Dealers in farm machinery sell to contractors who spray rice with pesticide and leaf fertiliser. Wheels bog down in the paddies, and walking with a knapsack is slow and exposes the worker. The dealers want a battery multirotor drone that carries the liquid over the crop, for a crew of two with a pick-up.

It flies from narrow bunds, many times a day, in sun, spray and splashed mud, and is hosed down at night. The pilot needs a view ahead, warning of obstacles and a steady height over the crop. Left and right halves of the swath must switch separately, because neighbours' fields lie close. A damaged blade must be changeable in the field with hand tools. Tips are the farm trade's 110° flat-fan type.

| Target | Value |
|---|---|
| Liquid a flight | 20 L, 20 kg |
| Flight on one battery, spraying out a full tank | 15 min |
| Area a flight | 1 ha |
| Mass with battery, tank empty | 25 kg at most |
| Packed, without tools | within 1.6 x 0.7 x 0.75 m |
| Stands with a full tank | on a 15° slope, any way round |
| Battery change, in gloves, without tools | 60 s |
| Volume | 300 a year |
| Works cost with battery | €4,500 at most |
| Tooling in all | €70,000 at most |

The maker is a medium-sized builder of light machinery with its own machining, sheet-metal, welding and assembly shops. It buys castings, forgings, extrusions, plastic and rubber mouldings, composites, circuit boards and surface treatment from regional suppliers.

# The design

**What 20 kg of liquid asks of the rotors**

I expect 20 to 23 kg empty, so I calculate with 43 kg at take-off and check at the brief's 45 kg. Hovering at 43 kg takes 105 N a rotor. For gusts and braking I want 180 N, which is 720 N in all, or 1.7 times the weight.

| Choice | Alternative | Why it loses |
|---|---|---|
| Four rotors, 750 mm from the middle | Six | With the same 300 mm between discs they stand 1,060 mm out, and need half as many motor sets again |
| 760 mm propellers | 600 mm | Power goes with 1/diameter: 15 minutes at 45 kg would take 1,330 Wh from a 1,295 Wh battery |
| Battery in the middle of the tank | 250 mm behind the middle | 6 kg there moves the centre of mass 35 mm full and 65 mm empty |
| Arms that swing at the body | A joint in each tube | Packs shorter, but cuts the tube where it bends, and the length isn't needed |

Four rotors have a price: the machine can't fly on after losing one. So a fence in the flight controller holds it inside the mapped field, and is tested before release. The manual must also keep everyone at a distance that costs a walk at each refill. That need is missed so far: the distance still has to be worked out from speed and height.

**Drive, from battery to propeller**

A 760 mm disc needs 1.02 kW of ideal power for 105 N. At 70% efficiency and 3,200 rpm that is 4.3 N m, so a bought outrunner drives the propeller directly.

| One rotor | Needs | Has |
|---|---|---|
| Hover, 43 kg | 4.3 N m | 4.4 N m lasting |
| Hover, 45 kg | 4.5 N m | over the lasting rating until about 1 L is sprayed, 24 s |
| 180 N at 4,200 rpm | 7.4 N m | 7.6 N m peak |
| Controller current at 180 N, motor efficiency 87 to 83% | 72 to 76 A at 51.8 V | 80 A, too little below 49 V |

Four rotors at once draw 290 to 303 A, right at the battery's limit of 300 A. A cut-out there would drop the machine, so a current sensor sits on the distribution board beside the battery's plus terminal, over the copper that all the current passes, and the flight controller caps the sum at 280 A. Pumps and electronics take 6 A of it. At 51.8 V the other 274 A bring 14.2 kW, where 180 N a rotor takes 15.7 kW at 83% motor efficiency. Thrust goes with power to the 2/3, which leaves 168 N a rotor, 674 N in all, or 1.6 times the weight instead of the 1.7 I want. The cap is tested before release, also on a drained pack; the thrust that such a pack leaves with a full tank still has to be worked out. With 83% motor efficiency, hovering takes 7.0 kW full and 2.7 kW empty. Eight minutes of spraying at a mean of 4.7 kW and seven minutes empty use 940 Wh.

Two 6001 bearings carry each shaft. A washer and screw under the lower one take the thrust.

**Blades that fold and must not fly off**

A blade of about 89 g, with its centre of mass 168 mm out, pulls 2.9 kN at 4,200 rpm. Held only from below, its screw would carry 2.9 kN x 6.1 mm = 18 N m of bending into the hub. A plate on four posts therefore holds the screw's other end. One screw out, and the blade slides free for a change.

Moulded nylon is cheaper than laid-up carbon at 2,400 blades a year. The eye's net section is 196 mm², a mean of 15 MPa. I estimate the peak at the hole near 100 MPa against the 110 that moist nylon bears, so the first mouldings are spin-tested. Aircraft propellers are proved at twice their greatest pull, which this eye misses. So before release the eye's section must grow to at least 1.25 x 196 x 200 / 110 = 445 mm², a quarter extra because the peak is estimated, with longer screws and posts, and pass that test. The taller eye has to be worked out together with its cores, the neck, the pull of its own mass and the bending of its longer screw, also for fatigue over many flights a day and for a black blade's heat in the sun, where nylon bears less than 110 MPa.

**Arms and their hinges**

Motor centres are 1,060 mm apart, too wide for the 700 mm allowed when packed, so each arm swings 33° to lie along the body. 180 N at 601 mm bends the hinge with 108 N m. The cheeks' lands are 54 mm apart between their middles, so each takes 2.0 kN.

The 40 x 37 carbon tube sees 55 MPa at the root's mouth (180 N x 516 mm / 1,683 mm³) and weighs 133 g. The same tube in aluminium would weigh 236 g. Glue 0.15 mm thick, anodising and an outer glass ply keep carbon off aluminium.

I choose the rotors' directions so that each motor's torque presses its open arm against a stop post. A ball lock pin holds the arm open or folded. The rotors lean 3° inward.

**Centre frame, tank and battery**

Two side frames and two crossbeams form a box. Thrust on one side bends it with 2 x 180 N x 360 mm = 130 N m. The bracket screws run straight into the beam ends in two rows 50 mm apart, at 1.3 kN each, with the side frame clamped between.

The tank hangs underneath. A well in its roof takes the battery, breaks the slosh and drains through a moulded chimney. The pack slides down two off-centre rails, so it goes in one way only. Skid sleeves stand 248 mm fore and aft and 253 mm to each side.

**Spray, with a pump for each side**

Liquid runs from the lowest point through strainer and flow meter to two pumps. Each feeds the two nozzles of its side and has its own speed signal. Four 015 tips pass 2.5 L/min at 3.5 bar, a tank in 8 minutes; each pump can give 5. One pump would do for flow, but would need a valve for each half.

**Pieces and processes at 300 a year**

| Pieces | Material | Process |
|---|---|---|
| Side frames, bridges, decks, pump and sensor brackets | 5052-H32 sheet | laser; all but the decks and pump plate also bent, with one inside radius of 2.5 mm |
| Crossbeams | 6061-T6 plate | laser, ends tapped |
| Hinge brackets, clamp caps | 6061-T6 | own extrusions, sawn and milled |
| Motor mounts, leg sockets, controller covers | 6061-T6 | milled |
| Arm roots, motor bases, bells, stem adapters, posts | 6061-T6 | turned, some then milled |
| Motor shafts, lock liners | stainless 303 | turned, ground |
| Propeller hubs | 7075-T6 | milled |
| Hub plates | 6061-T6 | laser, reamed |
| Skids, nozzle stems | 6061-T6 tube | bent; sawn |
| Tank | HDPE, 3 mm | rotational moulding |
| Waist shell, cover, dome | ASA, 1.25 mm | vacuum forming, routing |
| Blades, motor guards | PA6-GF30 | injection moulding |
| Skid sleeves, gaskets | EPDM | moulded; die-cut |
| Battery rails, pads | acetal; foam | milled; die-cut |
| Distribution board | FR4 | six heavy-copper layers |

The tooling limit settles the large plastics. Blow moulding the tank or injecting the shells would need far dearer moulds for 300 sets a year. Injection moulds go only to the blades and to the guards on the two right-hand motors.

**Leads, water and the compass**

Each arm's two supply leads, signal lead and 6 mm hose run inside its tube. The speed controller sits under the motor, and its finned cover hangs in the propeller's stream. Hose joints stay outside the shell and below the electronics inside it. The battery leads disturb a compass near them, so the heading in flight comes from a module on the front bridge.

**Assembly and service**

Beams, side frames and brackets come first, then decks, front bridge, tank, board, pumps and sensors. The arms are built complete and pinned in. Rear bridge, skids, shell, battery and cover follow, and the propellers go on last. To change the battery, turn three captive knobs, lift the cover, pull one plug and the latch, and lift the pack by its handle.

**Check against the brief**

| Target | Verdict |
|---|---|
| 20 L, 20 kg | about 20 L under the roof by estimate; to be tested by filling |
| 15 min | met by calculation: the rotors leave 27% of the charge, 19% at 45 kg, and pumps and electronics take about 3% more |
| 1 ha | to be tested; needs 4.2 m/s with a 5 m swath |
| 25 kg empty | estimated 20 to 23 kg; to be weighed |
| Packed size | met: about 1.39 x 0.54 x 0.64 m, blades folded inward |
| 15° slope | met: over 24°, even with the centre of mass 20 mm off the middle and as high as the arms, 492 mm |
| Narrow bunds | open: the sleeves take 0.53 m of width; the dealers have to say how wide the bunds are |
| Battery in 60 s | to be tested |
| Halves of the swath | not met yet: each side has its pump, but a fan that reaches 2.5 m out from a nozzle 0.53 m off the middle also reaches over 1 m across it; the nozzles' places and angles have to be worked out anew |
| View, obstacles, height | camera, forward radar to 20 m and terrain radar are fitted; the warning's distance and the height over rice are to be tested |
| Blade change, 110° tips | met: one screw a blade; 110-015 tips |
| Hosing down, sun, spray and mud | to be tested |
| 300 a year | met: no process needs a larger series |
| Cost and tooling | not costed, which must be done before release; four rotors, moulded blades, formed shells and the rotomoulded tank serve them |

Weak spots are the blade eyes, the motors' 2% margin in a full hover, the battery, which can't feed all four rotors at the 180 N I want, and no spare rotor. The model still has the 196 mm² blade eyes with their shorter screws and posts. Before release these must grow, the motors must get a lasting torque above the 4.5 N m of 45 kg, the battery must give at least 303 + 6 = 309 A and the cap rise with it, the nozzles' places and angles must keep each half of the swath to its side, cost and tooling must be worked out, the manual's distance must be set, the thrust that a drained pack leaves with a full tank must be worked out, and the fence and the current cap must pass their tests.

design.py (build123d, millimetres) builds the pieces and their assembly, and ends with product, the parts list, where each made piece names the folder of its shop programs. Its other words: bodies: what moves as one, the first standing still; joins: how the copies of a body hold; joints: a tree, each at 0 in the pose drawn; stops: copies that meet at the end of a range; cables: drawn only; order: each copy with the way it comes from, and how far; show: about six seconds of the product at work; yearly: how many are made in a year; spec: the ratings, loads, sizes and flows of such a product; drives: what moves each axis; tools: tool points with their payload; balances: it walks, flies, swims or balances. Part 1 of 4:

FILE: design.py
"""Four-rotor crop spraying drone, 20 L. The nose points to +x; the skids stand on z = 0."""
import functools
import math
from math import cos, radians, sin, tan

from build123d import *


# ---- Centre frame
PLATE, FRAME_T, SHEET, BEND_R = 2.28, 1.9, 1.21, 2.5  # stock gauges, inside radius of all bends
FRAME_X, FRAME_Y, FRAME_LOW, FRAME_TOP = 235, 170, 432, 515
FRAME_TOP_X, FRAME_SLANT = 196, (455, 506)
FOOT_FLANGE_Y, FOOT_WAIST, TOP_FLANGE_Y = 120, (130, 132), 150  # inner edges of the flanges
BEAM_X, BEAM_T, BEAM_BOLT_Z = 66, 7.94, (448, 498)  # crossbeams
BEAM_Y, BEAM_LOW, BEAM_TOP, BEAM_CHORD, BEAM_SCALLOP = FRAME_Y - FRAME_T, 435, 512, 5, (22, 34)
BEAM_WINDOWS, BEAM_END_TAP = ((-149, -92), (-87, -31), (-21, 49), (61, 149)), 15
WINDOW, WINDOW_Z, PASSAGE_X, PASSAGE_D = (104, 36), 492, 29, 28  # cable ways through bracket and side frame
LOOM = ((7.5, 5.5), (1.7, 5.5), (-2.9, 3), (-7.7, 6))  # height and diameter of the plus, minus and signal leads and the hose, in hinge and tube
GROMMET_AT, GROMMET_D = (206, 146), 20
DECK_X, DECK_Y, DECK_Z, DECK_WINDOW = (82, 204), 158, FRAME_LOW + FRAME_T, (86, 100)  # decks
DECK_TOP = DECK_Z + SHEET
BRIDGE_X, BRIDGE_Y, BRIDGE_TOP = (92, 220), 164.5, FRAME_TOP - FRAME_T  # bridges
BRIDGE_WINDOWS = ((117, 198, -31, 31), (111, 181, 45, 96), (118, 154, 112, 146))  # from and to in x, from and to in y
WALL_Y, WALL_SHOULDER, WALL_BAY, WALL_BAR, WALL_OPENING = 146, (450, 472), 45, 8, (443, 504)  # each bridge's end wall
BRIDGE_SCREWS = [(x, s * 157) for x in (110, 185) for s in (1, -1)]
WALL_SCREWS = [(228, s * 158) for s in (1, -1)]
SHELL_SCREWS = [(x, s * 104) for x in (108, 170) for s in (1, -1)]
SHELL_STANDOFF, POST_D, POST_L, POST_TAP, POST_CHAMFER, CATCH_H = 20, 9, 54, 14, 0.5, 14
KNOBS, DOME_X = [(105, 29), (105, -29), (-207, 0)], -128
COMPASS_EAR = 38  # two posts fix the compass's heading
COMPASS_POSTS = [(DOME_X, s * COMPASS_EAR) for s in (1, -1)]
FRONT_COMPASS, FRONT_COMPASS_X = (30, 20, 10), 207  # on the front bridge, out of the battery leads' magnetic field
AERIALS, AERIAL_HOLE, AERIAL_STUD = [(190, s * 70) for s in (1, -1)], 6.5, (6.35, 10)  # on the bridges, above all metal and under the plastic cover

# ---- Battery bay. The pack slides down two rails, hangs by its head on the crossbeams, and is latched there.
BATTERY, BATTERY_HEAD = (116, 172, 210), (136, 20)
PAD, PAD_R, PAD_T, PAD_SQUEEZE = (7, 80), 2, 3, 0.9  # foam under the head
BATTERY_TOP = BEAM_TOP + PAD_T - PAD_SQUEEZE + BATTERY_HEAD[1]
RAIL_Y, RAIL_W, RAIL_T, RAIL_LEAD, RAIL_PLAY = 55, 12, 9.5, (3, 8), 0.25  # off the middle, so that the pack goes in one way only
RAIL_SCREW_Z, RAIL_SINK = (447, 495), (8, 4.5)
LATCH_Z, LATCH_LUG, LATCH_D, LATCH_THREAD, LATCH_PIN, LATCH_TRAVEL = 526, 20, 10, 17, 5, 5
CLIP_Y, CLIP_Z, CLIP_REACH, CLIP_T, LEAD_D = -26, (492, 503), 13, 1.2, 10  # a clip on the rear crossbeam grips each battery lead
LEAD_X = -BEAM_X - BEAM_T / 2 - CLIP_T - LEAD_D / 2

# ---- Skins, as rows of (z, tail x, nose x, half width, fullness of tail, fullness of nose)
TANK_ROWS = ((192, -62, 44, 42, 2.3, 2.3), (199, -112, 58, 72, 2.6, 2.3), (212, -156, 72, 92, 3, 2.3), (223, -178, 110, 102, 3.2, 2.4),
             (229, -187, 215, 107, 3.3, 3), (242, -202, 250, 114, 3.5, 3.4), (282, -246, 268, 135, 3.8, 3.4), (320, -280, 306, 151, 4, 3.1),
             (348, -296, 348, 159, 4.1, 2.9), (388, -305, 380, 164, 4.3, 2.8), (420, -307, 383, 165, 4.4, 2.8), (480, -304, 380, 162, 4.4, 2.8),
             (525, -298, 374, 156, 4.4, 2.8))
TANK_WALL, TANK_LOW, TANK_TOP, TANK_PARTING, TANK_EDGE = 3, TANK_ROWS[0][0], FRAME_LOW - 1, TANK_ROWS[-3][0], 7
TOWER_D, TOWER_TOP = 98, 514  # the part of the tank that rises to the filler
WELL_Z, WELL_Y, WELL_DRAFT = 314, 91, 1.5  # the well in the roof takes the battery, breaks the slosh and leaves 20 L under the roof
WELL = ((-274, TANK_TOP + 20), (-256, 390, 30), (-120, WELL_Z, 40), (125, WELL_Z, 40), (238, 380, 30), (250, TANK_TOP + 20))
DRAIN_AT, DRAIN_D = (-40, 50), 20  # a moulded chimney drains the well through the tank's bottom
SCOOP = ((116, 180), (142, 114), (206, 114), (233, 180))  # room for a leg, in plan
FILLER_X, FILLER_D, FILLER_HOLE, FILLER_TOP, CAP_D, CAP_H = 318, 70, 50, 590, 102, 35
OUTLET_D, OUTLET_HOLE, OUTLET_Z = 38, 25, 166  # the welded necks and their threads
FILLER_L, OUTLET_L = FILLER_TOP - TOWER_TOP, TANK_LOW - OUTLET_Z
PUMP_SEAT, PUMP_SLOPE = (-217, 272), 42  # a point of the rear flat, and its slope
SENSOR_SEAT, SENSOR_LEAN = (246, 256), 5  # the same for the front flat
TANK_SCREWS = [(x, s * 142) for x in (-84, -30, 30, 84) for s in (1, -1)]
PUMP_NUTS = [(x, y) for x in (-41, 21) for y in (-24, 24)]
SENSOR_NUTS = [(-13, -24), (-13, 24), (5, 0)]
INSERT_AF, INSERT_HEX, INSERT_GROOVE, INSERT_L, NUT_HEAD = 9, 5, 1.5, 12, 1  # blind inserts, moulded in and a little proud; the wall closes round them
INSERT_FLANGE, TANK_HOLE, TANK_WASHER = 14, 8, (5.3, 15, 2)  # wide holes under thick washers take up the scatter of the tank's shrinkage
SHELL_WALL, SHELL_LOW = 1.25, 428
SHELL_TOP = BRIDGE_TOP + SHELL_STANDOFF + SHELL_WALL
SHELL_ROWS = ((SHELL_LOW, -313, 390, 171, 4.4, 2.8), (470, -309, 386, 168, 4.4, 2.8), (500, -306, 383, 165, 4.4, 2.8), (517, -302, 378, 161, 4.4, 2.8),
              (528, -293, 367, 152, 4.4, 2.8), (SHELL_TOP, -273, 346, 134, 4.4, 2.8))
SHELL_NECK_D, SHELL_NECK_TOP, SHELL_FILLER, HATCH = 108, 553, FILLER_D + 10, (-220, 200, 94)
NOTCH_GAP, NOTCH_SEAL, COVER_GAP, COVER_SEAL = 4, (22, 6), 2.7, (8, 4)  # sponge strips close the seams, squeezed by a third
SWITCH_Z, SWITCH_D, SWITCH_L = SHELL_ROWS[1][0], 16, 30  # the main switch, in the tail
COVER_LOW, COVER_TOP = SHELL_TOP + COVER_GAP, BRIDGE_TOP + POST_L + CATCH_H + SHELL_WALL
COVER_ROWS = ((COVER_LOW, -271, 232, 130, 3.8, 4), (552, -258, 227, 122, 3.3, 3.8), (568, -241, 219, 110, 2.9, 3.5), (578, -228, 206, 96, 2.7, 3.3),
              (COVER_TOP, -216, 186, 80, 2.6, 3.2))
DOME_D, DOME_TOP_D, DOME_BRIM, DOME_H, DOME_OPENING, KNOB_HOLE = 124, 104, 138, 54, 100, 7

# ---- Skids
LEG_X, LEG_Y, LEG_KNEE = 172, 139, 356
SKID_D, SKID_WALL, SKID_R, SKID_X, SKID_Y = 20, 1.2, 70, 472, 253  # SKID_X: where leg and rail would meet
LEG_WAY, LEG_SEAT, SOCKET_BORE = SKID_D + 1, SKID_D + 0.4, SKID_D + 0.1  # each leg runs on through the deck into the bridge
SLEEVE_D, SLEEVE_L, SLEEVE_X = 27, 84, 248
SOCKET, SOCKET_FLANGE, SOCKET_H, SOCKET_BOSS = (42, 33), 6, 28, 28
SOCKET_SCREWS = [(x, y) for x in (-15, 15) for y in (-11, 11)]
SOCKET_CLAMP_X, SOCKET_EAR, SOCKET_SPOT, SOCKET_CROSS_Z, SLIT = 16, 14, 8, -19, 1.6
SOCKET_LEAD, SKID_LEAD = 1, 0.5  # lead-ins; a finger's force springs the legs to the sockets' distance

# ---- Arm hinge
ARM_Z, ARM_ANGLE, ARM_L, PIVOT_X, PIVOT_Y = 492, 33, 601, 26, 203
TUBE_D, TUBE_BORE = 40, 37
ROOT_D, ROOT_H, ROOT_L, ROOT_EAR, ROOT_NOSE, ROOT_TAPER, TUBE_START, RIVET_X, RIVET_HOLE = 52, 46, 85, 14, 45, (44, 54), 45, 72, 4.1
GLUE_LINE = 0.15  # epoxy; with the anodising and the tube's glass ply it keeps the carbon off the aluminium
FORK_X, FORK_H, FORK_R, ROOT_BORE, ROOT_BORE_END = 16, 34, 3, 38, 11  # cable way
PIVOT_D, BUSH_D, BUSH_L, BUSH_FLANGE = 10, 12, 6, 1
BRACKET_X, BRACKET_BACK, BRACKET_LOW, BRACKET_REACH, BRACKET_H, CHEEK = 76, 7, 436, 261, 60, 3.5
LAND_W, LAND_RAMP, LAND_GAP, PIVOT_SHIM = 20, 4, ROOT_H + 2 * BUSH_FLANGE + 0.04, 1  # milled lands, which the pivot's nut draws onto the bushes' flanges
BRACKET_NOTCH, BRACKET_ARCH, SINK_D = (27, 228), (54, 459), 11.2  # SINK_D: head of ISO 10642 M5
LOCK_X, LOCK_D, LOCK_HOLE, LOCK_L, LOCK_SPOT, LINER_D, LINER_GRIP = 34, 6, 6.1, 67, (11, 0.8), 8, 0.04  # a ball lock pin holds the arm open or folded
STOP_X, STOP_D, PIN_D, PIN_GRIP = 40, 8, 4, 0.025  # in flight each motor's torque holds its arm against the stop post

# ---- Motor mount; z runs along the rotor's axis from the tube's axis, -x toward the body
TILT = 3
MOUNT_D, MOUNT_LOW, MOUNT_TOP, MOUNT_ROOF, MOUNT_WALL, NECK_W, NECK_X = 104, -14, 16, 2.5, 2, 30, 69
SADDLE_R, SADDLE_BLEND, SADDLE_FROM, SADDLE_TO, SADDLE_GAP, SADDLE_LOW = 23, 61, 74, 117, 0.5, -20
LUG_X, LUG_Y, LUG_W, LUG_H, PIN_X, CAP_FROM = (85, 107), 27, 10, 6, 96, SADDLE_FROM + 1
WIRE_WAY, WIRE_WAY_END, WIRES = 16, 46, ((3.2, 2, 5.5), (-3.2, 2, 5.5), (0, -3.8, 3))  # y, z and diameter of the plus, minus and signal leads
PHASE_AT, PHASE_HOLE, PHASE_SPOT, HOSE_X, HOSE_SLOT, LAMP_X, LAMP_TAP, LAMP_STUD = (38, 0), 16, (22, 0.5), 150, (22, 10), 60, 14, 8
LID_D, LID_T, LID_H, GASKET_T, GASKET_GAP, LID_STOP, FIN_T = 103, 2, 11, 2, 1.6, 6, 2
LID_CIRCLE, LID_TAP, COVER_TAP, ADAPTER_CIRCLE, CONTROLLER_EAR = 90, 13, 8.5, 35, 31
GASKET_D, GASKET_BORE, GASKET_HOLE = LID_D, LID_CIRCLE - 12, LID_STOP + 0.4
LID_TOP = MOUNT_LOW - GASKET_GAP
LID_LOW = LID_TOP - LID_H
GUARD_OFFSET, GUARD_R, GUARD_TOP, GUARD_T, GUARD_SWEEP, GUARD_BARS = 6, (57, 60.5), 51, 3, 94, 5
ADAPTER_D, ADAPTER_H, STEM_D, STEM_BORE, STEM_L = 43, 19, 18, 15, 111
SET_SCREW_Z, NOZZLE_SCREW_Z = -12, 8
STEM_TOP = LID_LOW - 3
NOZZLE_Z = STEM_TOP - STEM_L
STEM_HOLES = ((NOZZLE_SCREW_Z, 3.2), (LID_LOW + SET_SCREW_Z - NOZZLE_Z, 4.2))

# ---- Motor
BEARING_BORE, BEARING_D, BEARING_W, BEARING_GAP, BEARING_GRIP = 12, 28, 8, 12, 0.02  # N7 seats, still tight at 80 C, with retaining compound
BASE_D, BASE_FLATS, BASE_FLANGE, BASE_PILOT, BASE_CIRCLE, STATOR_BORE = 54, 41, 8, 32, 46, 35
BASE_FOOT, BASE_TOP = MOUNT_TOP - 2, MOUNT_TOP + 2 * BEARING_W + BEARING_GAP
STATOR_D, STATOR_H, STATOR_Z, SLOTS, MAGNETS, AIR_GAP = 92, 15, 25, 36, 42, 0.6
BELL_D, RING_BORE, RING_LOW, BELL_Z, BELL_TOP, BELL_HUB = 103, 99, 18, BASE_TOP + 1, 53, 46
SHAFT_HEAD, SHAFT_END, SHAFT_TAP, SHAFT_FIT, SHAFT_WASHER = 16, MOUNT_TOP, 14, -0.004, 2  # h5: the upper inner ring slides under its spring
SHAFT_GRIP, STATOR_GRIP, RING_GRIP = 0.025, 0.04, 0.08  # stator and magnet ring are pressed on with retaining compound
STATOR_RELIEF = 0.2  # the stator grips below the upper bearing only
PRELOAD_WASHER, PRELOAD_SHIM = (12.2, 18, 0.2, 0.8), 0.2  # bore, diameter, sheet and fitted height; 1.4 free, it loads both bearings with 25 N

# ---- Propeller
PROP_D, BLADE_PIVOT, BLADE_EYE, BLADE_EDGE, BLADE_T, BLADE_BOLT, BLADE_SHOULDER, WASHER_T = 760, 35, 16, 0.6, 10, 8, 16, 0.5
HUB_BASE, HUB_BOSS, HUB_CORNER, HUB_EAR, HUB_POST, HUB_HOLLOW, HUB_PILOT, HUB_PLATE = 13, (36, 36), 6, 24, 9, 26, 3, PLATE
FRICTION_WASHER = (8.2, 14, 0.15, 0.6)  # 1.1 free; under a steel shim it gives each blade its friction
BLADE_HOLE = 10  # the eye holds a bush, and pulls on it with 2.9 kN at 4200 rpm
FLUTE_W, FLUTE_Y, FLUTE_END, BLADE_SKIN, EYE_GROOVE = 2.4, (-6.5, 0, 6.5), 62, 4.5, (10.7, 2.5)  # narrow cores keep the thick root free of voids
GROOVE_STOP = 55  # degrees each side of the neck, whose ribs run into the eye at full depth
HUB_SCREWS = [(x, y) for x in (-12, 12) for y in (-13, 13)]
HUB_SEAT = BELL_TOP + HUB_BASE
BLADE_Z = HUB_SEAT + FRICTION_WASHER[3] + WASHER_T + BLADE_T / 2
HUB_TOP = BLADE_Z + BLADE_T / 2 + WASHER_T
SHOULDER_Z = HUB_TOP + HUB_PLATE - BLADE_SHOULDER  # sunk in the hub, so that the thread carries no shear
# from the pivot, leading edge, trailing edge, thickness, pitch angle, bluntness
BLADE_ROWS = ((0, 13, -13, 9.4, 0, 0.4), (22, 13, -13, 9.4, 0, 0.4), (34, 14, -16, 8.6, 2, 0.5), (50, 17, -24, 7, 11, 0.7), (72, 21, -38, 6.1, 18, 0.95),
              (102, 24, -46, 5.9, 17.5, 0.95), (160, 24, -43, 5.4, 13.5, 0.95), (240, 20, -33, 4, 10, 0.95), (320, 13, -22, 2.3, 8, 0.95),
              (PROP_D / 2 - BLADE_PIVOT, 5, -14, 1.6, 7.5, 0.95))
BLADE_CAMBER = 0.38  # 5% of the chord, clear of the root; the section is 8% thick, most at a quarter of the chord, against flutter

# ---- Pump and sensors
PUMP_Y, PUMP_SPACER, PUMP_FEET = 72, 5, [(x, y) for x in (-24, 24) for y in (-29, 29)]
METER_X, METER_SCREWS = -14, [(-8, 0), (8, 0)]  # the flow meter lies between the pumps
SHELF_Z, SHELF_X, TRAY_Z, TRAY_X, SENSOR_W, TRAY_W = 282, 328, 217, 92, 110, 66
CAMERA_SCREWS, TERRAIN_SCREWS = [(285, -28), (285, 28)], [(x, y) for x in (104, 186) for y in (-24, 24)]
RADAR_SCREWS, RADAR_X, RADAR_LEAN, RADAR_DROP = [(221, -16), (221, 16)], 272, 8, (24, 44)

# ---- Distribution board
BOARD, BOARD_T, BOARD_R, BOARD_HOLE, BOARD_X, BOARD_STANDOFF = (116, 136), 2.6, 6, 3.2, 143, 10
BOARD_SCREWS = [(x, y) for x in (-50, 50) for y in (-61, 61)]
MOTOR_SOCKETS, XT90_PITCH, XT90_HOLE = [(x, y) for y in (54, -54) for x in (20, -20)], 11, 6
SIGNAL_PLUGS = [(x, y) for y in (38, -38) for x in (14, -14)]
BATTERY_TERMINALS, TERMINAL_HOLE, TERMINAL, CONTROL_PLUG = [(46, CLIP_Y + s * CLIP_REACH) for s in (-1, 1)], 10, (16, 11), (-48, 10)
SUPPLY_SOCKETS, XT30_PITCH = [(-51, 44), (-51, -44), (-51, -24)], 5  # left pump, right pump, power module
CURRENT_SENSOR, CURRENT_SENSOR_AT = (10, 8, 4), (46, 4)  # beside the plus terminal, over the copper that all the current passes

QUARTERS = ((1, 1), (1, -1), (-1, -1), (-1, 1))  # front left, front right, rear right, rear left
CLEAR = {3: 3.4, 4: 4.5, 5: 5.5, 6: 6.6}  # clearance holes
CLINCH_HOLE = {3: 4.2, 4: 5.4}
UP, DOWN = (Align.CENTER, Align.CENTER, Align.MIN), (Align.CENTER, Align.CENTER, Align.MAX)


# ---- Shared geometry

def polar(diameter, count, start=0):
    return [(diameter / 2 * cos(radians(start + 360 * k / count)), diameter / 2 * sin(radians(start + 360 * k / count))) for k in range(count)]


def along_arm(distance, outward=0):
    """A place by the front left arm: along it from the pivot, and to its outer side."""
    c, s = cos(radians(ARM_ANGLE)), sin(radians(ARM_ANGLE))
    return PIVOT_X + distance * c - outward * s, PIVOT_Y + distance * s + outward * c


def smooth(rows, count):
    """Rows at even steps on curves that pass through the given ones and never overshoot them."""
    steps = [math.hypot(b[0] - a[0], sum(abs(v - u) for u, v in zip(a[1:4], b[1:4])) / 3) for a, b in zip(rows, rows[1:])]
    rates = [[(v - u) / h for u, v in zip(a, b)] for a, b, h in zip(rows, rows[1:], steps)]
    slopes = [rates[0], *([2 * p * q / (p + q) if p * q > 0 else 0 for p, q in zip(a, b)] for a, b in zip(rates, rates[1:])), rates[-1]]
    out = []
    for i in range(count):
        s, k = i * sum(steps) / (count - 1), 0
        while k < len(steps) - 1 and s > steps[k]:
            s, k = s - steps[k], k + 1
        t, h = s / steps[k], steps[k]
        out.append([(1 + 2 * t) * (1 - t) ** 2 * a + t * (1 - t) ** 2 * h * p + t * t * (3 - 2 * t) * b + t * t * (t - 1) * h * q
                    for a, b, p, q in zip(rows[k], rows[k + 1], slopes[k], slopes[k + 1])])
    return out


def plan(z, tail, nose, half, tail_n, nose_n, count=40):
    """Points round one level of a skin."""
    points = []
    for c, s in polar(2, count):
        n = nose_n if c > 0 else tail_n
        r = (abs(c) ** n + abs(s) ** n) ** (-1 / n)
        points.append(Vector((nose + tail) / 2 + (nose - tail) / 2 * r * c, half * r * s, z))
    return points


@functools.cache
def skin(rows, count, wall=0, floor=0):
    """A smooth solid through the rows. With a wall, the room inside it, which begins floor above the first row."""
    grid = [plan(*row) for row in smooth(rows, count)]
    wires = []
    for k, level in enumerate(grid):
        points = []
        for i, point in enumerate(level):
            rising = grid[min(k + 1, count - 1)][i] - grid[max(k - 1, 0)][i]
            point -= (level[(i + 1) % len(level)] - level[i - 1]).cross(rising).normalized() * wall
            if wall and k in (0, count - 1):
                point += rising * ((level[i].Z + (-wall if k else floor) - point.Z) / rising.Z)
            points.append(point)
        wires.append(Wire([Edge.make_spline(points, periodic=True, parameters=list(range(len(points) + 1)))]))
    return Solid.make_loft(wires)


def rounded(corners):
    """A face from (x, y) or (x, y, radius) corners."""
    face = Face(Wire.make_polygon([c[:2] for c in corners]))
    for x, y, radius in (c for c in corners if len(c) > 2):
        face = face.fillet_2d(radius, [face.vertices().sort_by_distance((x, y, 0))[0]])
    return face if face.normal_at().Z > 0 else -face


def both_sides(corners):
    """A face from the corners of its half on the +y side."""
    return rounded(corners + [(x, -y, *r) for x, y, *r in corners[::-1]])


def revolved(corners):
    """A solid of revolution about z from (radius, z) corners."""
    with BuildPart(mode=Mode.PRIVATE) as part:
        with BuildSketch(Plane.XZ):
            add(rounded(corners))
        revolve(axis=Axis.Z)
    return part.part


def bent(line, thickness):
    """The section of a bent sheet whose middle follows the line."""
    points = [Vector(p) for p in line]
    ways = [(b - a).normalized() for a, b in zip(points, points[1:])]
    sides = []
    for side in (1, -1):
        corners = []
        for point, a, b in zip(points, ways[:1] + ways, ways + ways[-1:]):
            across = Vector(-(a + b).Y, (a + b).X) / (1 + a.dot(b))
            corner, turn = point + across * (side * thickness / 2), a.cross(b).Z * side
            corners.append((corner.X, corner.Y, *([BEND_R + thickness * (turn < 0)] if abs(turn) > 1e-6 else [])))
        sides.append(corners)
    return rounded(sides[0] + sides[1][::-1])


def holes(places, diameter, plane=Plane.XY):
    """Through holes in the part that is being built."""
    with Locations(*(plane.location * Pos(*p) for p in places)):
        Cylinder(diameter / 2, 1400, mode=Mode.SUBTRACT)


def bores(places, diameter, depth, plane):
    """Holes of a given depth under the plane."""
    with Locations(*(plane.location * Pos(*p) for p in places)):
        Cylinder(diameter / 2, depth, align=DOWN, mode=Mode.SUBTRACT)


def level(z, down=False):
    return Plane((0, 0, z), (1, 0, 0), (0, 0, -1 if down else 1))


def seat(point, facing):
    """A flat on the tank's middle line; facing is its normal's angle above +x."""
    return Plane((point[0], 0, point[1]), (sin(radians(facing)), 0, -cos(radians(facing))), (cos(radians(facing)), 0, sin(radians(facing))))


PUMP_FLAT = seat(PUMP_SEAT, 270 - PUMP_SLOPE)
SENSOR_FLAT = seat(SENSOR_SEAT, -SENSOR_LEAN)
SWITCH_FLAT = seat((SHELL_ROWS[1][1], SWITCH_Z), 174.4)
SADDLE = Plane.XY.rotated((0, TILT, 0))  # the tube's own frame, seen from the mount


# ---- Tank and shells

@functools.cache
def tank_form(wall=0):
    """The tank's outside, or with a wall the room within it."""
    def grown(face):
        return Face(face.outer_wire().offset_2d(wall)) if wall else face

    def on_flat(flat, distance):
        point = flat.from_local_coords((distance, 0))
        return point.X, point.Z

    def nearest(flat):
        return form.faces().filter_by(flat).sort_by_distance(flat.origin)[0]

    with BuildPart(mode=Mode.PRIVATE) as form:
        add(skin(TANK_ROWS, 44, wall, wall))
        with BuildSketch(level(200)):  # scoops for the legs
            for sx, sy in QUARTERS:
                add(grown(rounded([(sx * x, sy * y, 12) for x, y in SCOOP])))
        extrude(amount=400, mode=Mode.SUBTRACT)
        scoops = [f for f in form.faces() if f.geom_type != GeomType.BSPLINE and abs(f.normal_at().Z) < 0.1]
        fillet([e for f in scoops for e in f.edges().filter_by(GeomType.BSPLINE) if e.center().Z < TOWER_TOP], 10 - wall)
        split(bisect_by=level(TANK_TOP - wall), keep=Keep.BOTTOM)
        fillet(nearest(level(TANK_TOP)).edges().filter_by(GeomType.BSPLINE)[0], TANK_EDGE - wall)
        with BuildSketch(Plane.XZ):  # flats for the pump and the sensors
            add(grown(rounded([on_flat(PUMP_FLAT, -200), on_flat(PUMP_FLAT, 200), (-450, 150)])))
            add(grown(rounded([on_flat(SENSOR_FLAT, 80), (*on_flat(SENSOR_FLAT, -34), 14), (450, 400), (450, 170)])))
        extrude(amount=200, both=True, mode=Mode.SUBTRACT)
        fillet(nearest(SENSOR_FLAT).edges().filter_by(GeomType.BSPLINE), TANK_EDGE - wall)
        with BuildPart(mode=Mode.SUBTRACT) as well:
            top = WELL[0][1]
            mouth = WELL_Y + (top - WELL_Z) * tan(radians(WELL_DRAFT))
            extrude(Plane.XZ * grown(rounded(WELL)), amount=200, both=True)
            extrude(Plane.YZ * grown(rounded([(-WELL_Y, WELL_Z - 5), (WELL_Y, WELL_Z - 5), (mouth, top), (-mouth, top)])), amount=400, both=True, mode=Mode.INTERSECT)
            split(bisect_by=level(top - 5), keep=Keep.BOTTOM)
            fillet([e for e in well.edges() if abs(e.center().Y) > 1 and e.center().Z < top - 6], 10 + wall)
        fillet(nearest(level(TANK_TOP)).inner_wires()[0].edges(), TANK_EDGE - wall)
        r, roof, top = TOWER_D / 2 - wall, TANK_TOP - wall, TOWER_TOP - wall
        with Locations((FILLER_X, 0, 0)):
            add(revolved([(0, roof - 2), (r + 7 + wall, roof - 2), (r + 7 + wall, roof), (r + 1.5, roof, 5 + wall), (r, top, 6 - wall), (0, top)]))
        r, low, floor = DRAIN_D / 2 + wall, TANK_LOW + wall * tan(radians(22.5)), WELL_Z - wall
        with Locations(DRAIN_AT):
            add(revolved([(0, low), (r + 11, low), (r + 2, low + 9, 7 - wall), (r, floor, 6 - wall), (r + 8, floor), (r + 8, floor + 5), (0, floor + 5)]), mode=Mode.SUBTRACT)
    return form.part


INSERTS = [flat.location * Pos(*p) for places, flat in ((TANK_SCREWS, level(TANK_TOP)), (PUMP_NUTS, PUMP_FLAT), (SENSOR_NUTS, SENSOR_FLAT)) for p in places]


def insert_form():
    """A tank insert's outside: the hexagon takes the torque, the groove under it the pull. Polyethylene doesn't stick to it, but shuts it in."""
    with BuildPart(mode=Mode.PRIVATE) as form:
        r, collar = INSERT_AF / 2, -INSERT_HEX - INSERT_GROOVE
        with BuildSketch(level(NUT_HEAD)):
            RegularPolygon(r, 6, major_radius=False)
        extrude(amount=-INSERT_HEX - NUT_HEAD)
        add(revolved([(0, 0), (r - 1, 0), (r - 1, collar), (r, collar), (r, -INSERT_L, 3), (0, -INSERT_L)]))
    return form.part


def make_tank():
    with BuildPart() as tank:
        add(tank_form())
        add(tank_form(TANK_WALL), mode=Mode.SUBTRACT)
        r, low = INSERT_AF / 2 + TANK_WALL, -INSERT_L - TANK_WALL
        boss, insert = revolved([(0, -1), (r + 3.5, -1), (r + 0.3, -4.2), (r - 0.3, low, 6), (0, low)]), insert_form()
        with Locations(*INSERTS):
            add(boss)
            add(insert, mode=Mode.SUBTRACT)
        bores([(FILLER_X, 0)], FILLER_HOLE, 6, level(TOWER_TOP + 1))
        bores([(0, 0)], OUTLET_HOLE, 6, level(TANK_LOW - 1, down=True))
    return tank.part


@functools.cache
def shell_form(wall=0):
    with BuildPart(mode=Mode.PRIVATE) as form:
        add(skin(SHELL_ROWS, 22, wall, -1))
        r, top = SHELL_NECK_D / 2 - wall, SHELL_NECK_TOP - wall
        with Locations((FILLER_X, 0, 0)):
            add(revolved([(0, 513), (r + 4, 513), (r, top, 5 - wall), (0, top)]))
    return form.part


def frame_outline(grow=0):
    """A side frame, seen from the side."""
    half = [(FRAME_X + grow, FRAME_LOW - 20), (FRAME_X + grow, FRAME_SLANT[0] + grow / 3), (FRAME_TOP_X + grow, FRAME_SLANT[1] + grow / 3), (FRAME_TOP_X + grow, FRAME_TOP + grow)]
    return half + [(-x, z) for x, z in half[::-1]]


def shell_notch():
    return rounded([(x, z, 6) for x, z in frame_outline(NOTCH_GAP)])


def shell_hatch():
    tail, nose, half = HATCH
    return rounded([(tail, -half, 30), (nose, -half, 30), (nose, half, 30), (tail, half, 30)])


def make_waist_shell():
    with BuildPart() as shell:
        add(shell_form())
        add(shell_form(SHELL_WALL), mode=Mode.SUBTRACT)
        extrude(Plane.XZ * shell_notch(), amount=200, both=True, mode=Mode.SUBTRACT)
        extrude(level(SHELL_TOP) * shell_hatch(), amount=5, both=True, mode=Mode.SUBTRACT)
        bores([(FILLER_X, 0)], SHELL_FILLER, 5, level(SHELL_NECK_TOP + 1))
        bores([(s * x, y) for x, y in SHELL_SCREWS for s in (1, -1)], CLEAR[4], 5, level(SHELL_TOP + 1))  # wide, for the shell's growth in the sun
        bores([(0, 0)], SWITCH_D, 5, SWITCH_FLAT.offset(1))
    return shell.part


def make_notch_seal():
    """Lies between the shell's edge and a side frame."""
    with BuildPart() as seal:
        with BuildSketch(Plane.XZ.offset(FRAME_Y)):
            add(rounded([(x, z, 8) for x, z in frame_outline(NOTCH_SEAL[1])]))
            add(rounded(frame_outline()), mode=Mode.SUBTRACT)
        extrude(amount=-NOTCH_SEAL[0])
        split(bisect_by=level(FRAME_LOW))
    return seal.part


def make_cover_seal():
    """Lies on the shell, under the cover's rim."""
    with BuildPart() as seal:
        _, tail, nose, half, *fullness = COVER_ROWS[0]
        with BuildSketch(level(SHELL_TOP)):
            for grow, mode in ((1.5, Mode.ADD), (1.5 - COVER_SEAL[0], Mode.SUBTRACT)):
                add(Face(Wire([Edge.make_spline(plan(0, tail - grow, nose + grow, half + grow, *fullness), periodic=True)])), mode=mode)
        extrude(amount=COVER_SEAL[1])
    return seal.part


def cover_form(wall=0):
    return skin(COVER_ROWS, 14, wall, -1)


def make_top_cover():
    with BuildPart() as cover:
        add(cover_form())
        add(cover_form(SHELL_WALL), mode=Mode.SUBTRACT)
        bores([(DOME_X, 0)], DOME_OPENING, 5, level(COVER_TOP + 1))
        bores(KNOBS, KNOB_HOLE, 5, level(COVER_TOP + 1))
    return cover.part


def dome_profile(wall=0):
    return [(DOME_D / 2 - wall, SHELL_WALL - wall, 3 + wall), (DOME_TOP_D / 2 - wall, DOME_H - wall, 14 - wall), (0, DOME_H - wall)]


def make_dome():
    with BuildPart() as dome:
        add(revolved([(DOME_BRIM / 2, 0), (DOME_BRIM / 2, SHELL_WALL), *dome_profile(), *dome_profile(SHELL_WALL)[::-1]]))
    return dome.part


# ---- Centre frame

FRAME_LINE = [(-FOOT_FLANGE_Y, FRAME_LOW + FRAME_T / 2), (-FRAME_Y + FRAME_T / 2, FRAME_LOW + FRAME_T / 2), (-FRAME_Y + FRAME_T / 2, FRAME_TOP - FRAME_T / 2),
              (-TOP_FLANGE_Y, FRAME_TOP - FRAME_T / 2)]
PASSAGES = [(s * PASSAGE_X, WINDOW_Z) for s in (1, -1)]
RAIL_SCREWS, CLIP_SCREWS = [(RAIL_Y, z) for z in RAIL_SCREW_Z], [(CLIP_Y, z) for z in CLIP_Z]
BEAM_BOLTS = [(s * BEAM_X, z) for s in (1, -1) for z in BEAM_BOLT_Z]
LEGS = [(LEG_X, s * LEG_Y) for s in (1, -1)]
LEG_SCREWS = [(LEG_X + x, s * LEG_Y + y) for s in (1, -1) for x, y in SOCKET_SCREWS]


def cable_window():
    return Pos(0, WINDOW_Z) * RectangleRounded(*WINDOW, 8, mode=Mode.PRIVATE)


def make_side_frame():
    with BuildPart() as frame:
        extrude(Plane.YZ * bent(FRAME_LINE, FRAME_T), amount=FRAME_X + 1, both=True)
        extrude(Plane.XZ * rounded(frame_outline()), amount=200, both=True, mode=Mode.INTERSECT)
        foot, top, (x, y) = level(DECK_Z), level(FRAME_TOP), FOOT_WAIST
        extrude(foot * rounded([(-x - 30, 20 - y), (-x, -y, 20), (x, -y, 20), (x + 30, 20 - y)]), amount=-FRAME_T, mode=Mode.SUBTRACT)
        holes(PASSAGES, PASSAGE_D, Plane.XZ)
        holes(BEAM_BOLTS, CLEAR[5], Plane.XZ)
        bores([p for p in TANK_SCREWS if p[1] < 0], TANK_HOLE, FRAME_T, foot)
        for places, diameter, flange in ((LEG_SCREWS, CLEAR[4], foot), (LEGS, LEG_WAY, foot), ([GROMMET_AT], GROMMET_D, foot), (WALL_SCREWS, CLINCH_HOLE[4], foot),
                                         (BRIDGE_SCREWS, CLEAR[4], top)):
            bores([(s * x, -y) for x, y in places if y > 0 for s in (1, -1)], diameter, FRAME_T, flange)
    return frame.part


def make_crossbeam():
    """Carries the thrust moment from one hinge bracket to the other."""
    with BuildPart() as beam:
        with BuildSketch(Plane.YZ) as section:
            with Locations((0, (BEAM_LOW + BEAM_TOP) / 2)):
                RectangleRounded(2 * BEAM_Y, BEAM_TOP - BEAM_LOW, 3)
            with Locations((RAIL_Y, LATCH_Z)):  # the latch's lug
                Circle(LATCH_LUG / 2)
                Rectangle(LATCH_LUG, LATCH_Z - BEAM_TOP, align=(Align.CENTER, Align.MAX))
            fillet(section.vertices().filter_by(lambda v: abs(v.X - RAIL_Y) < LATCH_LUG and abs(v.Y - BEAM_TOP) < 1), 2)
            for a, b in BEAM_WINDOWS:
                low, high = BEAM_LOW + BEAM_CHORD, BEAM_TOP - BEAM_CHORD
                add(rounded([(a, low, 8), (b, low, 8), (b, high, 8), (a, high, 8)]), mode=Mode.SUBTRACT)
            with Locations(*((s * BEAM_Y, sum(BEAM_BOLT_Z) / 2) for s in (1, -1))):
                RectangleRounded(*BEAM_SCALLOP, 8, mode=Mode.SUBTRACT)
        extrude(amount=BEAM_T / 2, both=True)
        for s in (1, -1):
            bores([(0, -s * z) for z in BEAM_BOLT_Z], 5, BEAM_END_TAP, Plane((0, s * BEAM_Y, 0), (1, 0, 0), (0, s, 0)))
        holes(RAIL_SCREWS + CLIP_SCREWS, 4, Plane.YZ)
        holes([(RAIL_Y, LATCH_Z)], LATCH_D, Plane.YZ)
    return beam.part


def bracket_section(stock=0):
    """The extruded section, in (y, z): a back with two cheeks, each with a land at the pivots. stock: what is milled off the lands."""
    back, tip, near, far = -FRAME_Y - BRACKET_BACK, -BRACKET_REACH - 1, -PIVOT_Y + LAND_W / 2, -PIVOT_Y - LAND_W / 2
    outer, inner, land = BRACKET_H / 2, BRACKET_H / 2 - CHEEK, LAND_GAP / 2
    rise = stock * LAND_RAMP / (inner - land)
    cheek = [(tip, outer), (tip, inner), (far - LAND_RAMP, inner), (far + rise, land - stock), (near - rise, land - stock), (near + LAND_RAMP, inner), (back, inner, 3)]
    return [(-FRAME_Y, BRACKET_LOW, 1), (-FRAME_Y, ARM_Z + outer, 1), *((y, ARM_Z + s * z, *r) for s in (1, -1) for y, z, *r in cheek[::s]),
            (back, ARM_Z - outer, 3), (back, BRACKET_LOW, 1)]


def bracket_arch():
    x, z = BRACKET_ARCH
    return rounded([(-x, BRACKET_LOW - 10), (x, BRACKET_LOW - 10), (x, z, 10), (-x, z, 10)])


def both_arms(point):
    return [(s * point[0], -point[1]) for s in (1, -1)]


LOCK_HOLES = both_arms(along_arm(LOCK_X)) + both_arms((PIVOT_X + LOCK_X, PIVOT_Y))  # open and folded


def make_hinge_bracket():
    with BuildPart() as bracket:
        extrude(Plane.YZ * rounded(bracket_section()), amount=BRACKET_X, both=True)
        half = [(BRACKET_X + 1, 0), (BRACKET_X + 1, -200), (BRACKET_X - 2, -206, 8), (BRACKET_X - 2, -234, 12), (BRACKET_X - 24, -BRACKET_REACH, 12),
                (BRACKET_NOTCH[0] + 6, -BRACKET_REACH, 6), (BRACKET_NOTCH[0] - 10, -BRACKET_NOTCH[1], 10)]
        extrude(rounded(half + [(-x, *rest) for x, *rest in half[::-1]]), amount=600, mode=Mode.INTERSECT)
        holes(both_arms(along_arm(0)), PIVOT_D)
        holes(both_arms(along_arm(STOP_X, (ROOT_D + STOP_D) / 2)), STOP_D)
        holes(LOCK_HOLES, LOCK_HOLE)
        bores(LOCK_HOLES, *LOCK_SPOT, level(ARM_Z + BRACKET_H / 2))
        with BuildSketch(Plane.XZ):
            add(cable_window())
            add(bracket_arch())
        extrude(amount=200, mode=Mode.SUBTRACT)
        with Locations(Plane.XZ.offset(FRAME_Y + BRACKET_BACK)), Locations(*BEAM_BOLTS):
            CounterSinkHole(CLEAR[5] / 2, SINK_D / 2, 10, 90)
    return bracket.part


def make_deck():
    with BuildPart() as deck:
        a, b = DECK_X
        half = [(a, 106, 5), (120, 106, 8), (146, DECK_Y, 5), (193, DECK_Y, 5), (193, 120, 8), (b, 106, 5)]
        with BuildSketch():
            add(both_sides(half))
            with Locations((BOARD_X, 0)):
                RectangleRounded(*DECK_WINDOW, 10, mode=Mode.SUBTRACT)
        extrude(amount=SHEET)
        holes(LEGS, LEG_WAY)
        holes(LEG_SCREWS, CLINCH_HOLE[4])
        holes([(BOARD_X + x, y) for x, y in BOARD_SCREWS], CLEAR[3])
    return deck.part


WALL_X = BRIDGE_X[1] - SHEET / 2
BRIDGE_LINE = [(BRIDGE_X[0], BRIDGE_TOP - SHEET / 2), (WALL_X, BRIDGE_TOP - SHEET / 2), (WALL_X, DECK_Z + SHEET / 2), (FRAME_X, DECK_Z + SHEET / 2)]


def make_bridge():
    """Carries the shells and struts the legs apart. Its latticed end wall closes the frame against the twist of yawing."""
    with BuildPart() as bridge:
        b, (low, high), top = BRIDGE_X[1], WALL_OPENING, level(BRIDGE_TOP)
        extrude(Plane.XZ * bent(BRIDGE_LINE, SHEET), amount=BRIDGE_Y, both=True)
        with BuildSketch(top):
            add(rounded([(FRAME_TOP_X - 3, BRIDGE_Y + 1), (FRAME_TOP_X - 3, WALL_Y, 6), (b, WALL_Y), (b, BRIDGE_Y + 1)]))
            for x0, x1, y0, y1 in BRIDGE_WINDOWS:
                add(rounded([(x0, y0, 8), (x1, y0, 8), (x1, y1, 8), (x0, y1, 8)]))
            mirror(about=Plane.XZ)
        extrude(amount=-SHEET, mode=Mode.SUBTRACT)
        with BuildSketch(Plane.YZ.offset(b - 5)):
            add(rounded([(BRIDGE_Y + 1, WALL_SHOULDER[0]), (WALL_Y, WALL_SHOULDER[1], 20), (WALL_Y, FRAME_TOP), (BRIDGE_Y + 1, FRAME_TOP)]))
            for k, (base, tip) in enumerate(((high, low + WALL_BAR), (low, high - WALL_BAR), (high, low + WALL_BAR))):
                half = WALL_BAY - WALL_BAR / 2
                add(rounded([(k * WALL_BAY - half, base, 4), (k * WALL_BAY + half, base, 4), (k * WALL_BAY, tip, 4)]))
            mirror(about=Plane.YZ)
        extrude(amount=5, mode=Mode.SUBTRACT)
        holes(LEGS, LEG_SEAT)
        holes(BRIDGE_SCREWS, CLINCH_HOLE[4])
        holes(SHELL_SCREWS, CLEAR[3])
        holes(AERIALS, AERIAL_HOLE)
        holes([(abs(x), y) for x, y in KNOBS + COMPASS_POSTS] + WALL_SCREWS, CLEAR[4])
    return bridge.part


def make_post():
    with BuildPart() as post:
        Cylinder(POST_D / 2, POST_L, align=UP)
        chamfer(post.edges().filter_by(GeomType.CIRCLE), POST_CHAMFER)
        bores([(0, 0)], 4, POST_TAP, level(POST_L))
        bores([(0, 0)], 4, POST_TAP, level(0, down=True))
    return post.part


def rail_outline():
    (side, lead), r = RAIL_LEAD, RAIL_W / 2
    half = [(r, BEAM_LOW), (r, BEAM_TOP - lead), (r - side, BEAM_TOP)]
    return rounded(half + [(-y, z) for y, z in half[::-1]])


def make_battery_rail():
    """y runs up the crossbeam, z toward the battery."""
    with BuildPart() as rail:
        extrude(rail_outline(), amount=RAIL_T)
        holes([(0, z) for z in RAIL_SCREW_Z], CLEAR[4])
        bores([(0, z) for z in RAIL_SCREW_Z], *RAIL_SINK, level(RAIL_T))
    return rail.part


def make_battery_pad():
    with BuildPart() as pad:
        with BuildSketch():
            RectangleRounded(*PAD, PAD_R)
        extrude(amount=-PAD_T)
    return pad.part


def make_distribution_board():
    with BuildPart() as board:
        with BuildSketch():
            RectangleRounded(*BOARD, BOARD_R)
        extrude(amount=BOARD_T)
        holes(BOARD_SCREWS, BOARD_HOLE)
        holes(BATTERY_TERMINALS, TERMINAL_HOLE)
        holes([(x + s * XT90_PITCH / 2, y) for x, y in MOTOR_SOCKETS for s in (1, -1)], XT90_HOLE)
        holes([(x, y + s * XT30_PITCH / 2) for x, y in SUPPLY_SOCKETS for s in (1, -1)], 2.7)
    return board.part


# ---- Brackets under the tank; they stand on the faces of the inserts

PUMP_Z = NUT_HEAD + PUMP_SPACER + PLATE


def make_pump_plate():
    with BuildPart() as plate:
        with BuildSketch():
            add(both_sides([(33, PUMP_Y + 38, 7), (-33, PUMP_Y + 38, 7), (-33, 46, 8), (-50, 32, 6)]))
            with Locations((-10, 22), (-10, -22)):
                RectangleRounded(38, 20, 8, mode=Mode.SUBTRACT)
            with Locations((0, PUMP_Y), (0, -PUMP_Y)):
                Circle(21, mode=Mode.SUBTRACT)
        extrude(amount=-PLATE)
        holes(PUMP_NUTS, TANK_HOLE)
        holes([(METER_X + x, y) for x, y in METER_SCREWS], CLEAR[3])
        holes([(x, y + s * PUMP_Y) for x, y in PUMP_FEET for s in (1, -1)], CLINCH_HOLE[4])
    return plate.part


def on_sensor_flat(z):
    return SENSOR_SEAT[0] + (z - SENSOR_SEAT[1]) * tan(radians(SENSOR_LEAN)) + (NUT_HEAD + PLATE / 2) / cos(radians(SENSOR_LEAN)), z


SENSOR_LINE = [(SHELF_X, SHELF_Z), on_sensor_flat(SHELF_Z), on_sensor_flat(TRAY_Z), (TRAY_X, TRAY_Z)]
SENSOR_SEATING = SENSOR_FLAT.offset(NUT_HEAD + PLATE)


def make_sensor_bracket():
    with BuildPart() as bracket:
        extrude(Plane.XZ * bent(SENSOR_LINE, PLATE), amount=SENSOR_W / 2, both=True)
        half = [(TRAY_X, TRAY_W / 2, 6), (260, TRAY_W / 2, 3), (272, SENSOR_W / 2, 6), (SHELF_X, SENSOR_W / 2, 10)]
        extrude(both_sides(half), amount=400, mode=Mode.INTERSECT)
        bores(SENSOR_NUTS, TANK_HOLE, 4, SENSOR_SEATING.offset(1))
        bores(CAMERA_SCREWS, CLINCH_HOLE[3], 6, level(SHELF_Z + 3))
        bores(TERRAIN_SCREWS + RADAR_SCREWS, CLEAR[3], 6, level(TRAY_Z + 3))
        bores([(145, 0)], 42, 6, level(TRAY_Z + 3))
    return bracket.part


RADAR_Z = TRAY_Z - PLATE
RADAR_FLAT = seat((RADAR_X, RADAR_Z), RADAR_LEAN)
RADAR_LINE = [(RADAR_SCREWS[0][0] - 8, RADAR_Z), (RADAR_X, RADAR_Z), (RADAR_X + 54 * sin(radians(RADAR_LEAN)), RADAR_Z - 54 * cos(radians(RADAR_LEAN)))]
RADAR_HOLES = [(x, y) for x in RADAR_DROP for y in (-16, 16)]


def make_radar_hanger():
    with BuildPart() as hanger:
        extrude(Plane.XZ * bent(RADAR_LINE, PLATE), amount=24, both=True)
        holes(RADAR_SCREWS, CLINCH_HOLE[3])
        bores(RADAR_HOLES, CLEAR[3], 6, RADAR_FLAT.offset(3))
    return hanger.part


# ---- Skids

SKID_CORNERS = [(s * x, y, z) for s in (-1, 1) for x, y, z in [(LEG_X, -LEG_Y, FRAME_TOP), (LEG_X, -LEG_Y, LEG_KNEE), (SKID_X, -SKID_Y, SLEEVE_D / 2)][::-s]]


def make_skid():
    with BuildPart() as skid:
        with BuildLine() as path:
            FilletPolyline(*SKID_CORNERS, radius=SKID_R)
        with BuildSketch(Plane(SKID_CORNERS[0])):
            Circle(SKID_D / 2)
            Circle(SKID_D / 2 - SKID_WALL, mode=Mode.SUBTRACT)
        sweep(path=path.line)
        chamfer(skid.edges().group_by(Axis.Z)[-1].sort_by(SortBy.LENGTH)[-2:], SKID_LEAD)
        bores([(s * LEG_X, FRAME_LOW + SOCKET_CROSS_Z) for s in (1, -1)], 3.2, 6, Plane.XZ.offset(LEG_Y + SKID_D / 2 + 1))
    return skid.part


def make_skid_sleeve():
    with BuildPart() as sleeve:
        a, r = SLEEVE_L / 2, SKID_D / 2
        add(revolved([(r, -a), (r + 1.2, -a), (SLEEVE_D / 2, 18 - a, 20), (SLEEVE_D / 2, a - 18, 20), (r + 1.2, a), (r, a)]))
    return sleeve.part


def make_leg_socket():
    with BuildPart() as socket:
        with BuildSketch():
            RectangleRounded(*SOCKET, 5)
        extrude(amount=-SOCKET_FLANGE)
        with BuildSketch() as boss:
            Circle(SOCKET_BOSS / 2)
            Rectangle(SOCKET[0] / 2, SOCKET_EAR, align=(Align.MIN, Align.CENTER))
            fillet(boss.vertices().filter_by(lambda v: 5 < v.X < SOCKET_BOSS / 2), 3.5)
        extrude(amount=-SOCKET_H)
        with Locations(level(-SOCKET_H, down=True)):
            CounterSinkHole(SOCKET_BORE / 2, SOCKET_BORE / 2 + SOCKET_LEAD, SOCKET_H, 90)
        Box(30, SLIT, 80, align=(Align.MIN, Align.CENTER, Align.CENTER), mode=Mode.SUBTRACT)
        holes(SOCKET_SCREWS, CLEAR[4])
        holes([(SOCKET_CLAMP_X, SOCKET_CROSS_Z)], 4, Plane.XZ)
        bores([(SOCKET_CLAMP_X, SOCKET_CROSS_Z)], CLEAR[4], 20, Plane.XZ.offset(20))
        bores([(SOCKET_CLAMP_X, SOCKET_CROSS_Z)], SOCKET_SPOT, 10, Plane.XZ.offset(SOCKET_EAR / 2 + 10))
        bores([(0, SOCKET_CROSS_Z)], 3, 20, Plane.XZ.offset(20))
    return socket.part


# ---- Arm

def root_section():
    """Outside and bore of the turned blank, from the tube's end."""
    r, nose, tube = ROOT_D / 2, ROOT_NOSE / 2, TUBE_D / 2 + GLUE_LINE
    return ([(nose, ROOT_L), (nose, ROOT_TAPER[1]), (r, ROOT_TAPER[0]), (r, -ROOT_EAR)],
            [(tube + 0.5, ROOT_L), (tube, ROOT_L - 0.5), (tube, TUBE_START), (ROOT_BORE / 2, TUBE_START), (ROOT_BORE / 2, ROOT_BORE_END)])


def make_arm_root():
    """x runs along the arm from the pivot."""
    with BuildPart() as root:
        r, (outside, bore) = ROOT_D / 2, root_section()
        add(revolved([(0, -ROOT_EAR), *outside[::-1], *bore, (0, ROOT_BORE_END)]), rotation=(0, 90, 0))
        with BuildSketch():
            add(rounded([(-ROOT_EAR, -ROOT_EAR, ROOT_EAR - 1), (8, -ROOT_EAR, 8), (24, -r - 1), (ROOT_L, -r - 1), (ROOT_L, r + 1), (24, r + 1), (8, ROOT_EAR, 8),
                         (-ROOT_EAR, ROOT_EAR, ROOT_EAR - 1)]))
        extrude(amount=ROOT_H / 2, both=True, mode=Mode.INTERSECT)
        with BuildSketch(Plane.XZ):  # the fork, through which leads and hose leave
            with Locations((FORK_X, 0)):
                RectangleRounded(60, FORK_H, FORK_R, align=(Align.MAX, Align.CENTER))
        extrude(amount=r, both=True, mode=Mode.SUBTRACT)
        holes([(0, 0)], BUSH_D)
        holes([(LOCK_X, 0)], LINER_D)
        holes([(RIVET_X, 0)], RIVET_HOLE)
    return root.part


def liner_section():
    """Outside and bore of the upper half."""
    r, bore, z = (LINER_D + LINER_GRIP) / 2, LOCK_D / 2, ROOT_H / 2
    return [(r - 0.3, z), (r, z - 0.3)], [(bore + 0.3, z), (bore, z - 0.3)]


def make_lock_liner():
    """Takes the lock pin's wear, and leads it past the leads and the hose."""
    with BuildPart() as liner:
        outside, bore = liner_section()
        half = bore[::-1] + outside
        add(revolved(half + [(r, -z) for r, z in half[::-1]]))
    return liner.part

def make_arm_tube():
    """Roll-wrapped carbon tube, bought ground, cut and drilled."""
    with BuildPart() as tube:
        with BuildSketch(Plane.YZ.offset(TUBE_START)):
            Circle(TUBE_D / 2 - 0.02)
            Circle(TUBE_BORE / 2, mode=Mode.SUBTRACT)
        extrude(amount=ARM_L - SADDLE_FROM - TUBE_START)
        holes([(RIVET_X, 0)], RIVET_HOLE)
        bores([(ARM_L - PIN_X, 0)], PIN_D + 0.1, 10, level(TUBE_D / 2 + 1))
        with BuildSketch():
            with Locations((ARM_L - HOSE_X, 0)):
                SlotOverall(*HOSE_SLOT)
        extrude(amount=-TUBE_D, mode=Mode.SUBTRACT)
    return tube.part


LID_SCREWS, BASE_SCREWS, ADAPTER_SCREWS = polar(LID_CIRCLE, 4, 45), polar(BASE_CIRCLE, 4, 45), polar(ADAPTER_CIRCLE, 4, 45)
LUGS = [(-x, s * LUG_Y) for x in LUG_X for s in (1, -1)]


def lug_corners():
    """One side of saddle and cap from above: two lugs."""
    side = [(-SADDLE_TO - 3, SADDLE_R)]
    for x in LUG_X[::-1]:
        side += [(-x - LUG_W / 2, SADDLE_R, 5), (-x - LUG_W / 2, LUG_Y + 4.5, 3), (-x + LUG_W / 2, LUG_Y + 4.5, 3), (-x + LUG_W / 2, SADDLE_R, 5)]
    return side


def mount_plan():
    with BuildSketch(mode=Mode.PRIVATE) as outline:
        Circle(MOUNT_D / 2)
        add(both_sides(lug_corners() + [(-NECK_X, SADDLE_R), (-NECK_X, NECK_W / 2, 7), (0, NECK_W / 2)]))
        fillet(outline.vertices().filter_by(lambda v: -MOUNT_D / 2 < v.X < 0), 7)
    return outline.sketch.face()


def saddle_section():
    """The saddle's outside, seen along the tube."""
    with BuildSketch(mode=Mode.PRIVATE) as section:
        Circle(SADDLE_R)
        x, z = LUG_Y + 5, -9
        touch = math.atan2(z, x) - math.acos(SADDLE_R / math.hypot(x, z))
        half = [(SADDLE_R * cos(touch), SADDLE_R * sin(touch)), (x, z), (x, 30)]
        add(rounded(half + [(-y, h) for y, h in half[::-1]]))
    return section.sketch.face()


def mount_pocket():
    with BuildSketch(mode=Mode.PRIVATE) as pocket:
        Circle(MOUNT_D / 2 - MOUNT_WALL)
        with PolarLocations(LID_CIRCLE / 2 + 5, 4, 45):
            SlotOverall(17, 7, mode=Mode.SUBTRACT)
        offset(amount=-5)
        offset(amount=5)
    return pocket.sketch.face()


def make_motor_mount():
    with BuildPart(mode=Mode.PRIVATE) as waste:  # all that is cut along the tube
        with BuildSketch(Plane.YZ.offset(-SADDLE_BLEND)):
            Rectangle(80, 58)
            add(saddle_section(), mode=Mode.SUBTRACT)
        extrude(amount=-70)
        with BuildSketch(Plane.YZ.offset(-SADDLE_FROM)):
            Circle(TUBE_D / 2)
            with Locations((0, -SADDLE_GAP)):
                Rectangle(80, 40, align=(Align.CENTER, Align.MIN))
        extrude(amount=-60)
        with BuildSketch(Plane.YZ.offset(-SADDLE_TO)):
            Rectangle(80, 58)
        extrude(amount=-10)
    with BuildPart() as mount:
        extrude(level(SADDLE_LOW) * mount_plan(), amount=MOUNT_TOP - SADDLE_LOW)
        with Locations((-NECK_X, 0, MOUNT_LOW)):
            Box(130, 110, 10, align=(Align.MIN, Align.CENTER, Align.MAX), mode=Mode.SUBTRACT)
        add(SADDLE.location * waste.part, mode=Mode.SUBTRACT)
        holes(LUGS, 4, SADDLE)
        extrude(level(MOUNT_LOW) * mount_pocket(), amount=MOUNT_TOP - MOUNT_ROOF - MOUNT_LOW, mode=Mode.SUBTRACT)
        with Locations(SADDLE.location * Pos(-WIRE_WAY_END, 0, 0)):
            Cylinder(WIRE_WAY / 2, 40, rotation=(0, 90, 0), align=DOWN, mode=Mode.SUBTRACT)
        holes([(0, 0)], BASE_PILOT)
        holes(BASE_SCREWS, CLEAR[4])
        holes([PHASE_AT], PHASE_HOLE)
        bores([PHASE_AT], *PHASE_SPOT, level(MOUNT_TOP - MOUNT_ROOF, down=True))
        under = level(MOUNT_LOW, down=True)
        bores(LID_SCREWS, 3, LID_TAP, under)
        bores([(-LAMP_X, 0)], 8, LAMP_TAP, under)
    return mount.part


def cap_section():
    """The clamp cap's extruded section."""
    with BuildSketch(mode=Mode.PRIVATE) as section:
        Circle(SADDLE_R - 0.2)
        Rectangle(2 * (LUG_Y + 5), 2 * (SADDLE_GAP + LUG_H))
        fillet(section.vertices().filter_by(lambda v: abs(v.X) < SADDLE_R and v.Y > 1), 1)
        Circle(TUBE_D / 2, mode=Mode.SUBTRACT)
        split(bisect_by=Plane.XZ.offset(-SADDLE_GAP), keep=Keep.BOTTOM)
    return section.sketch.face()
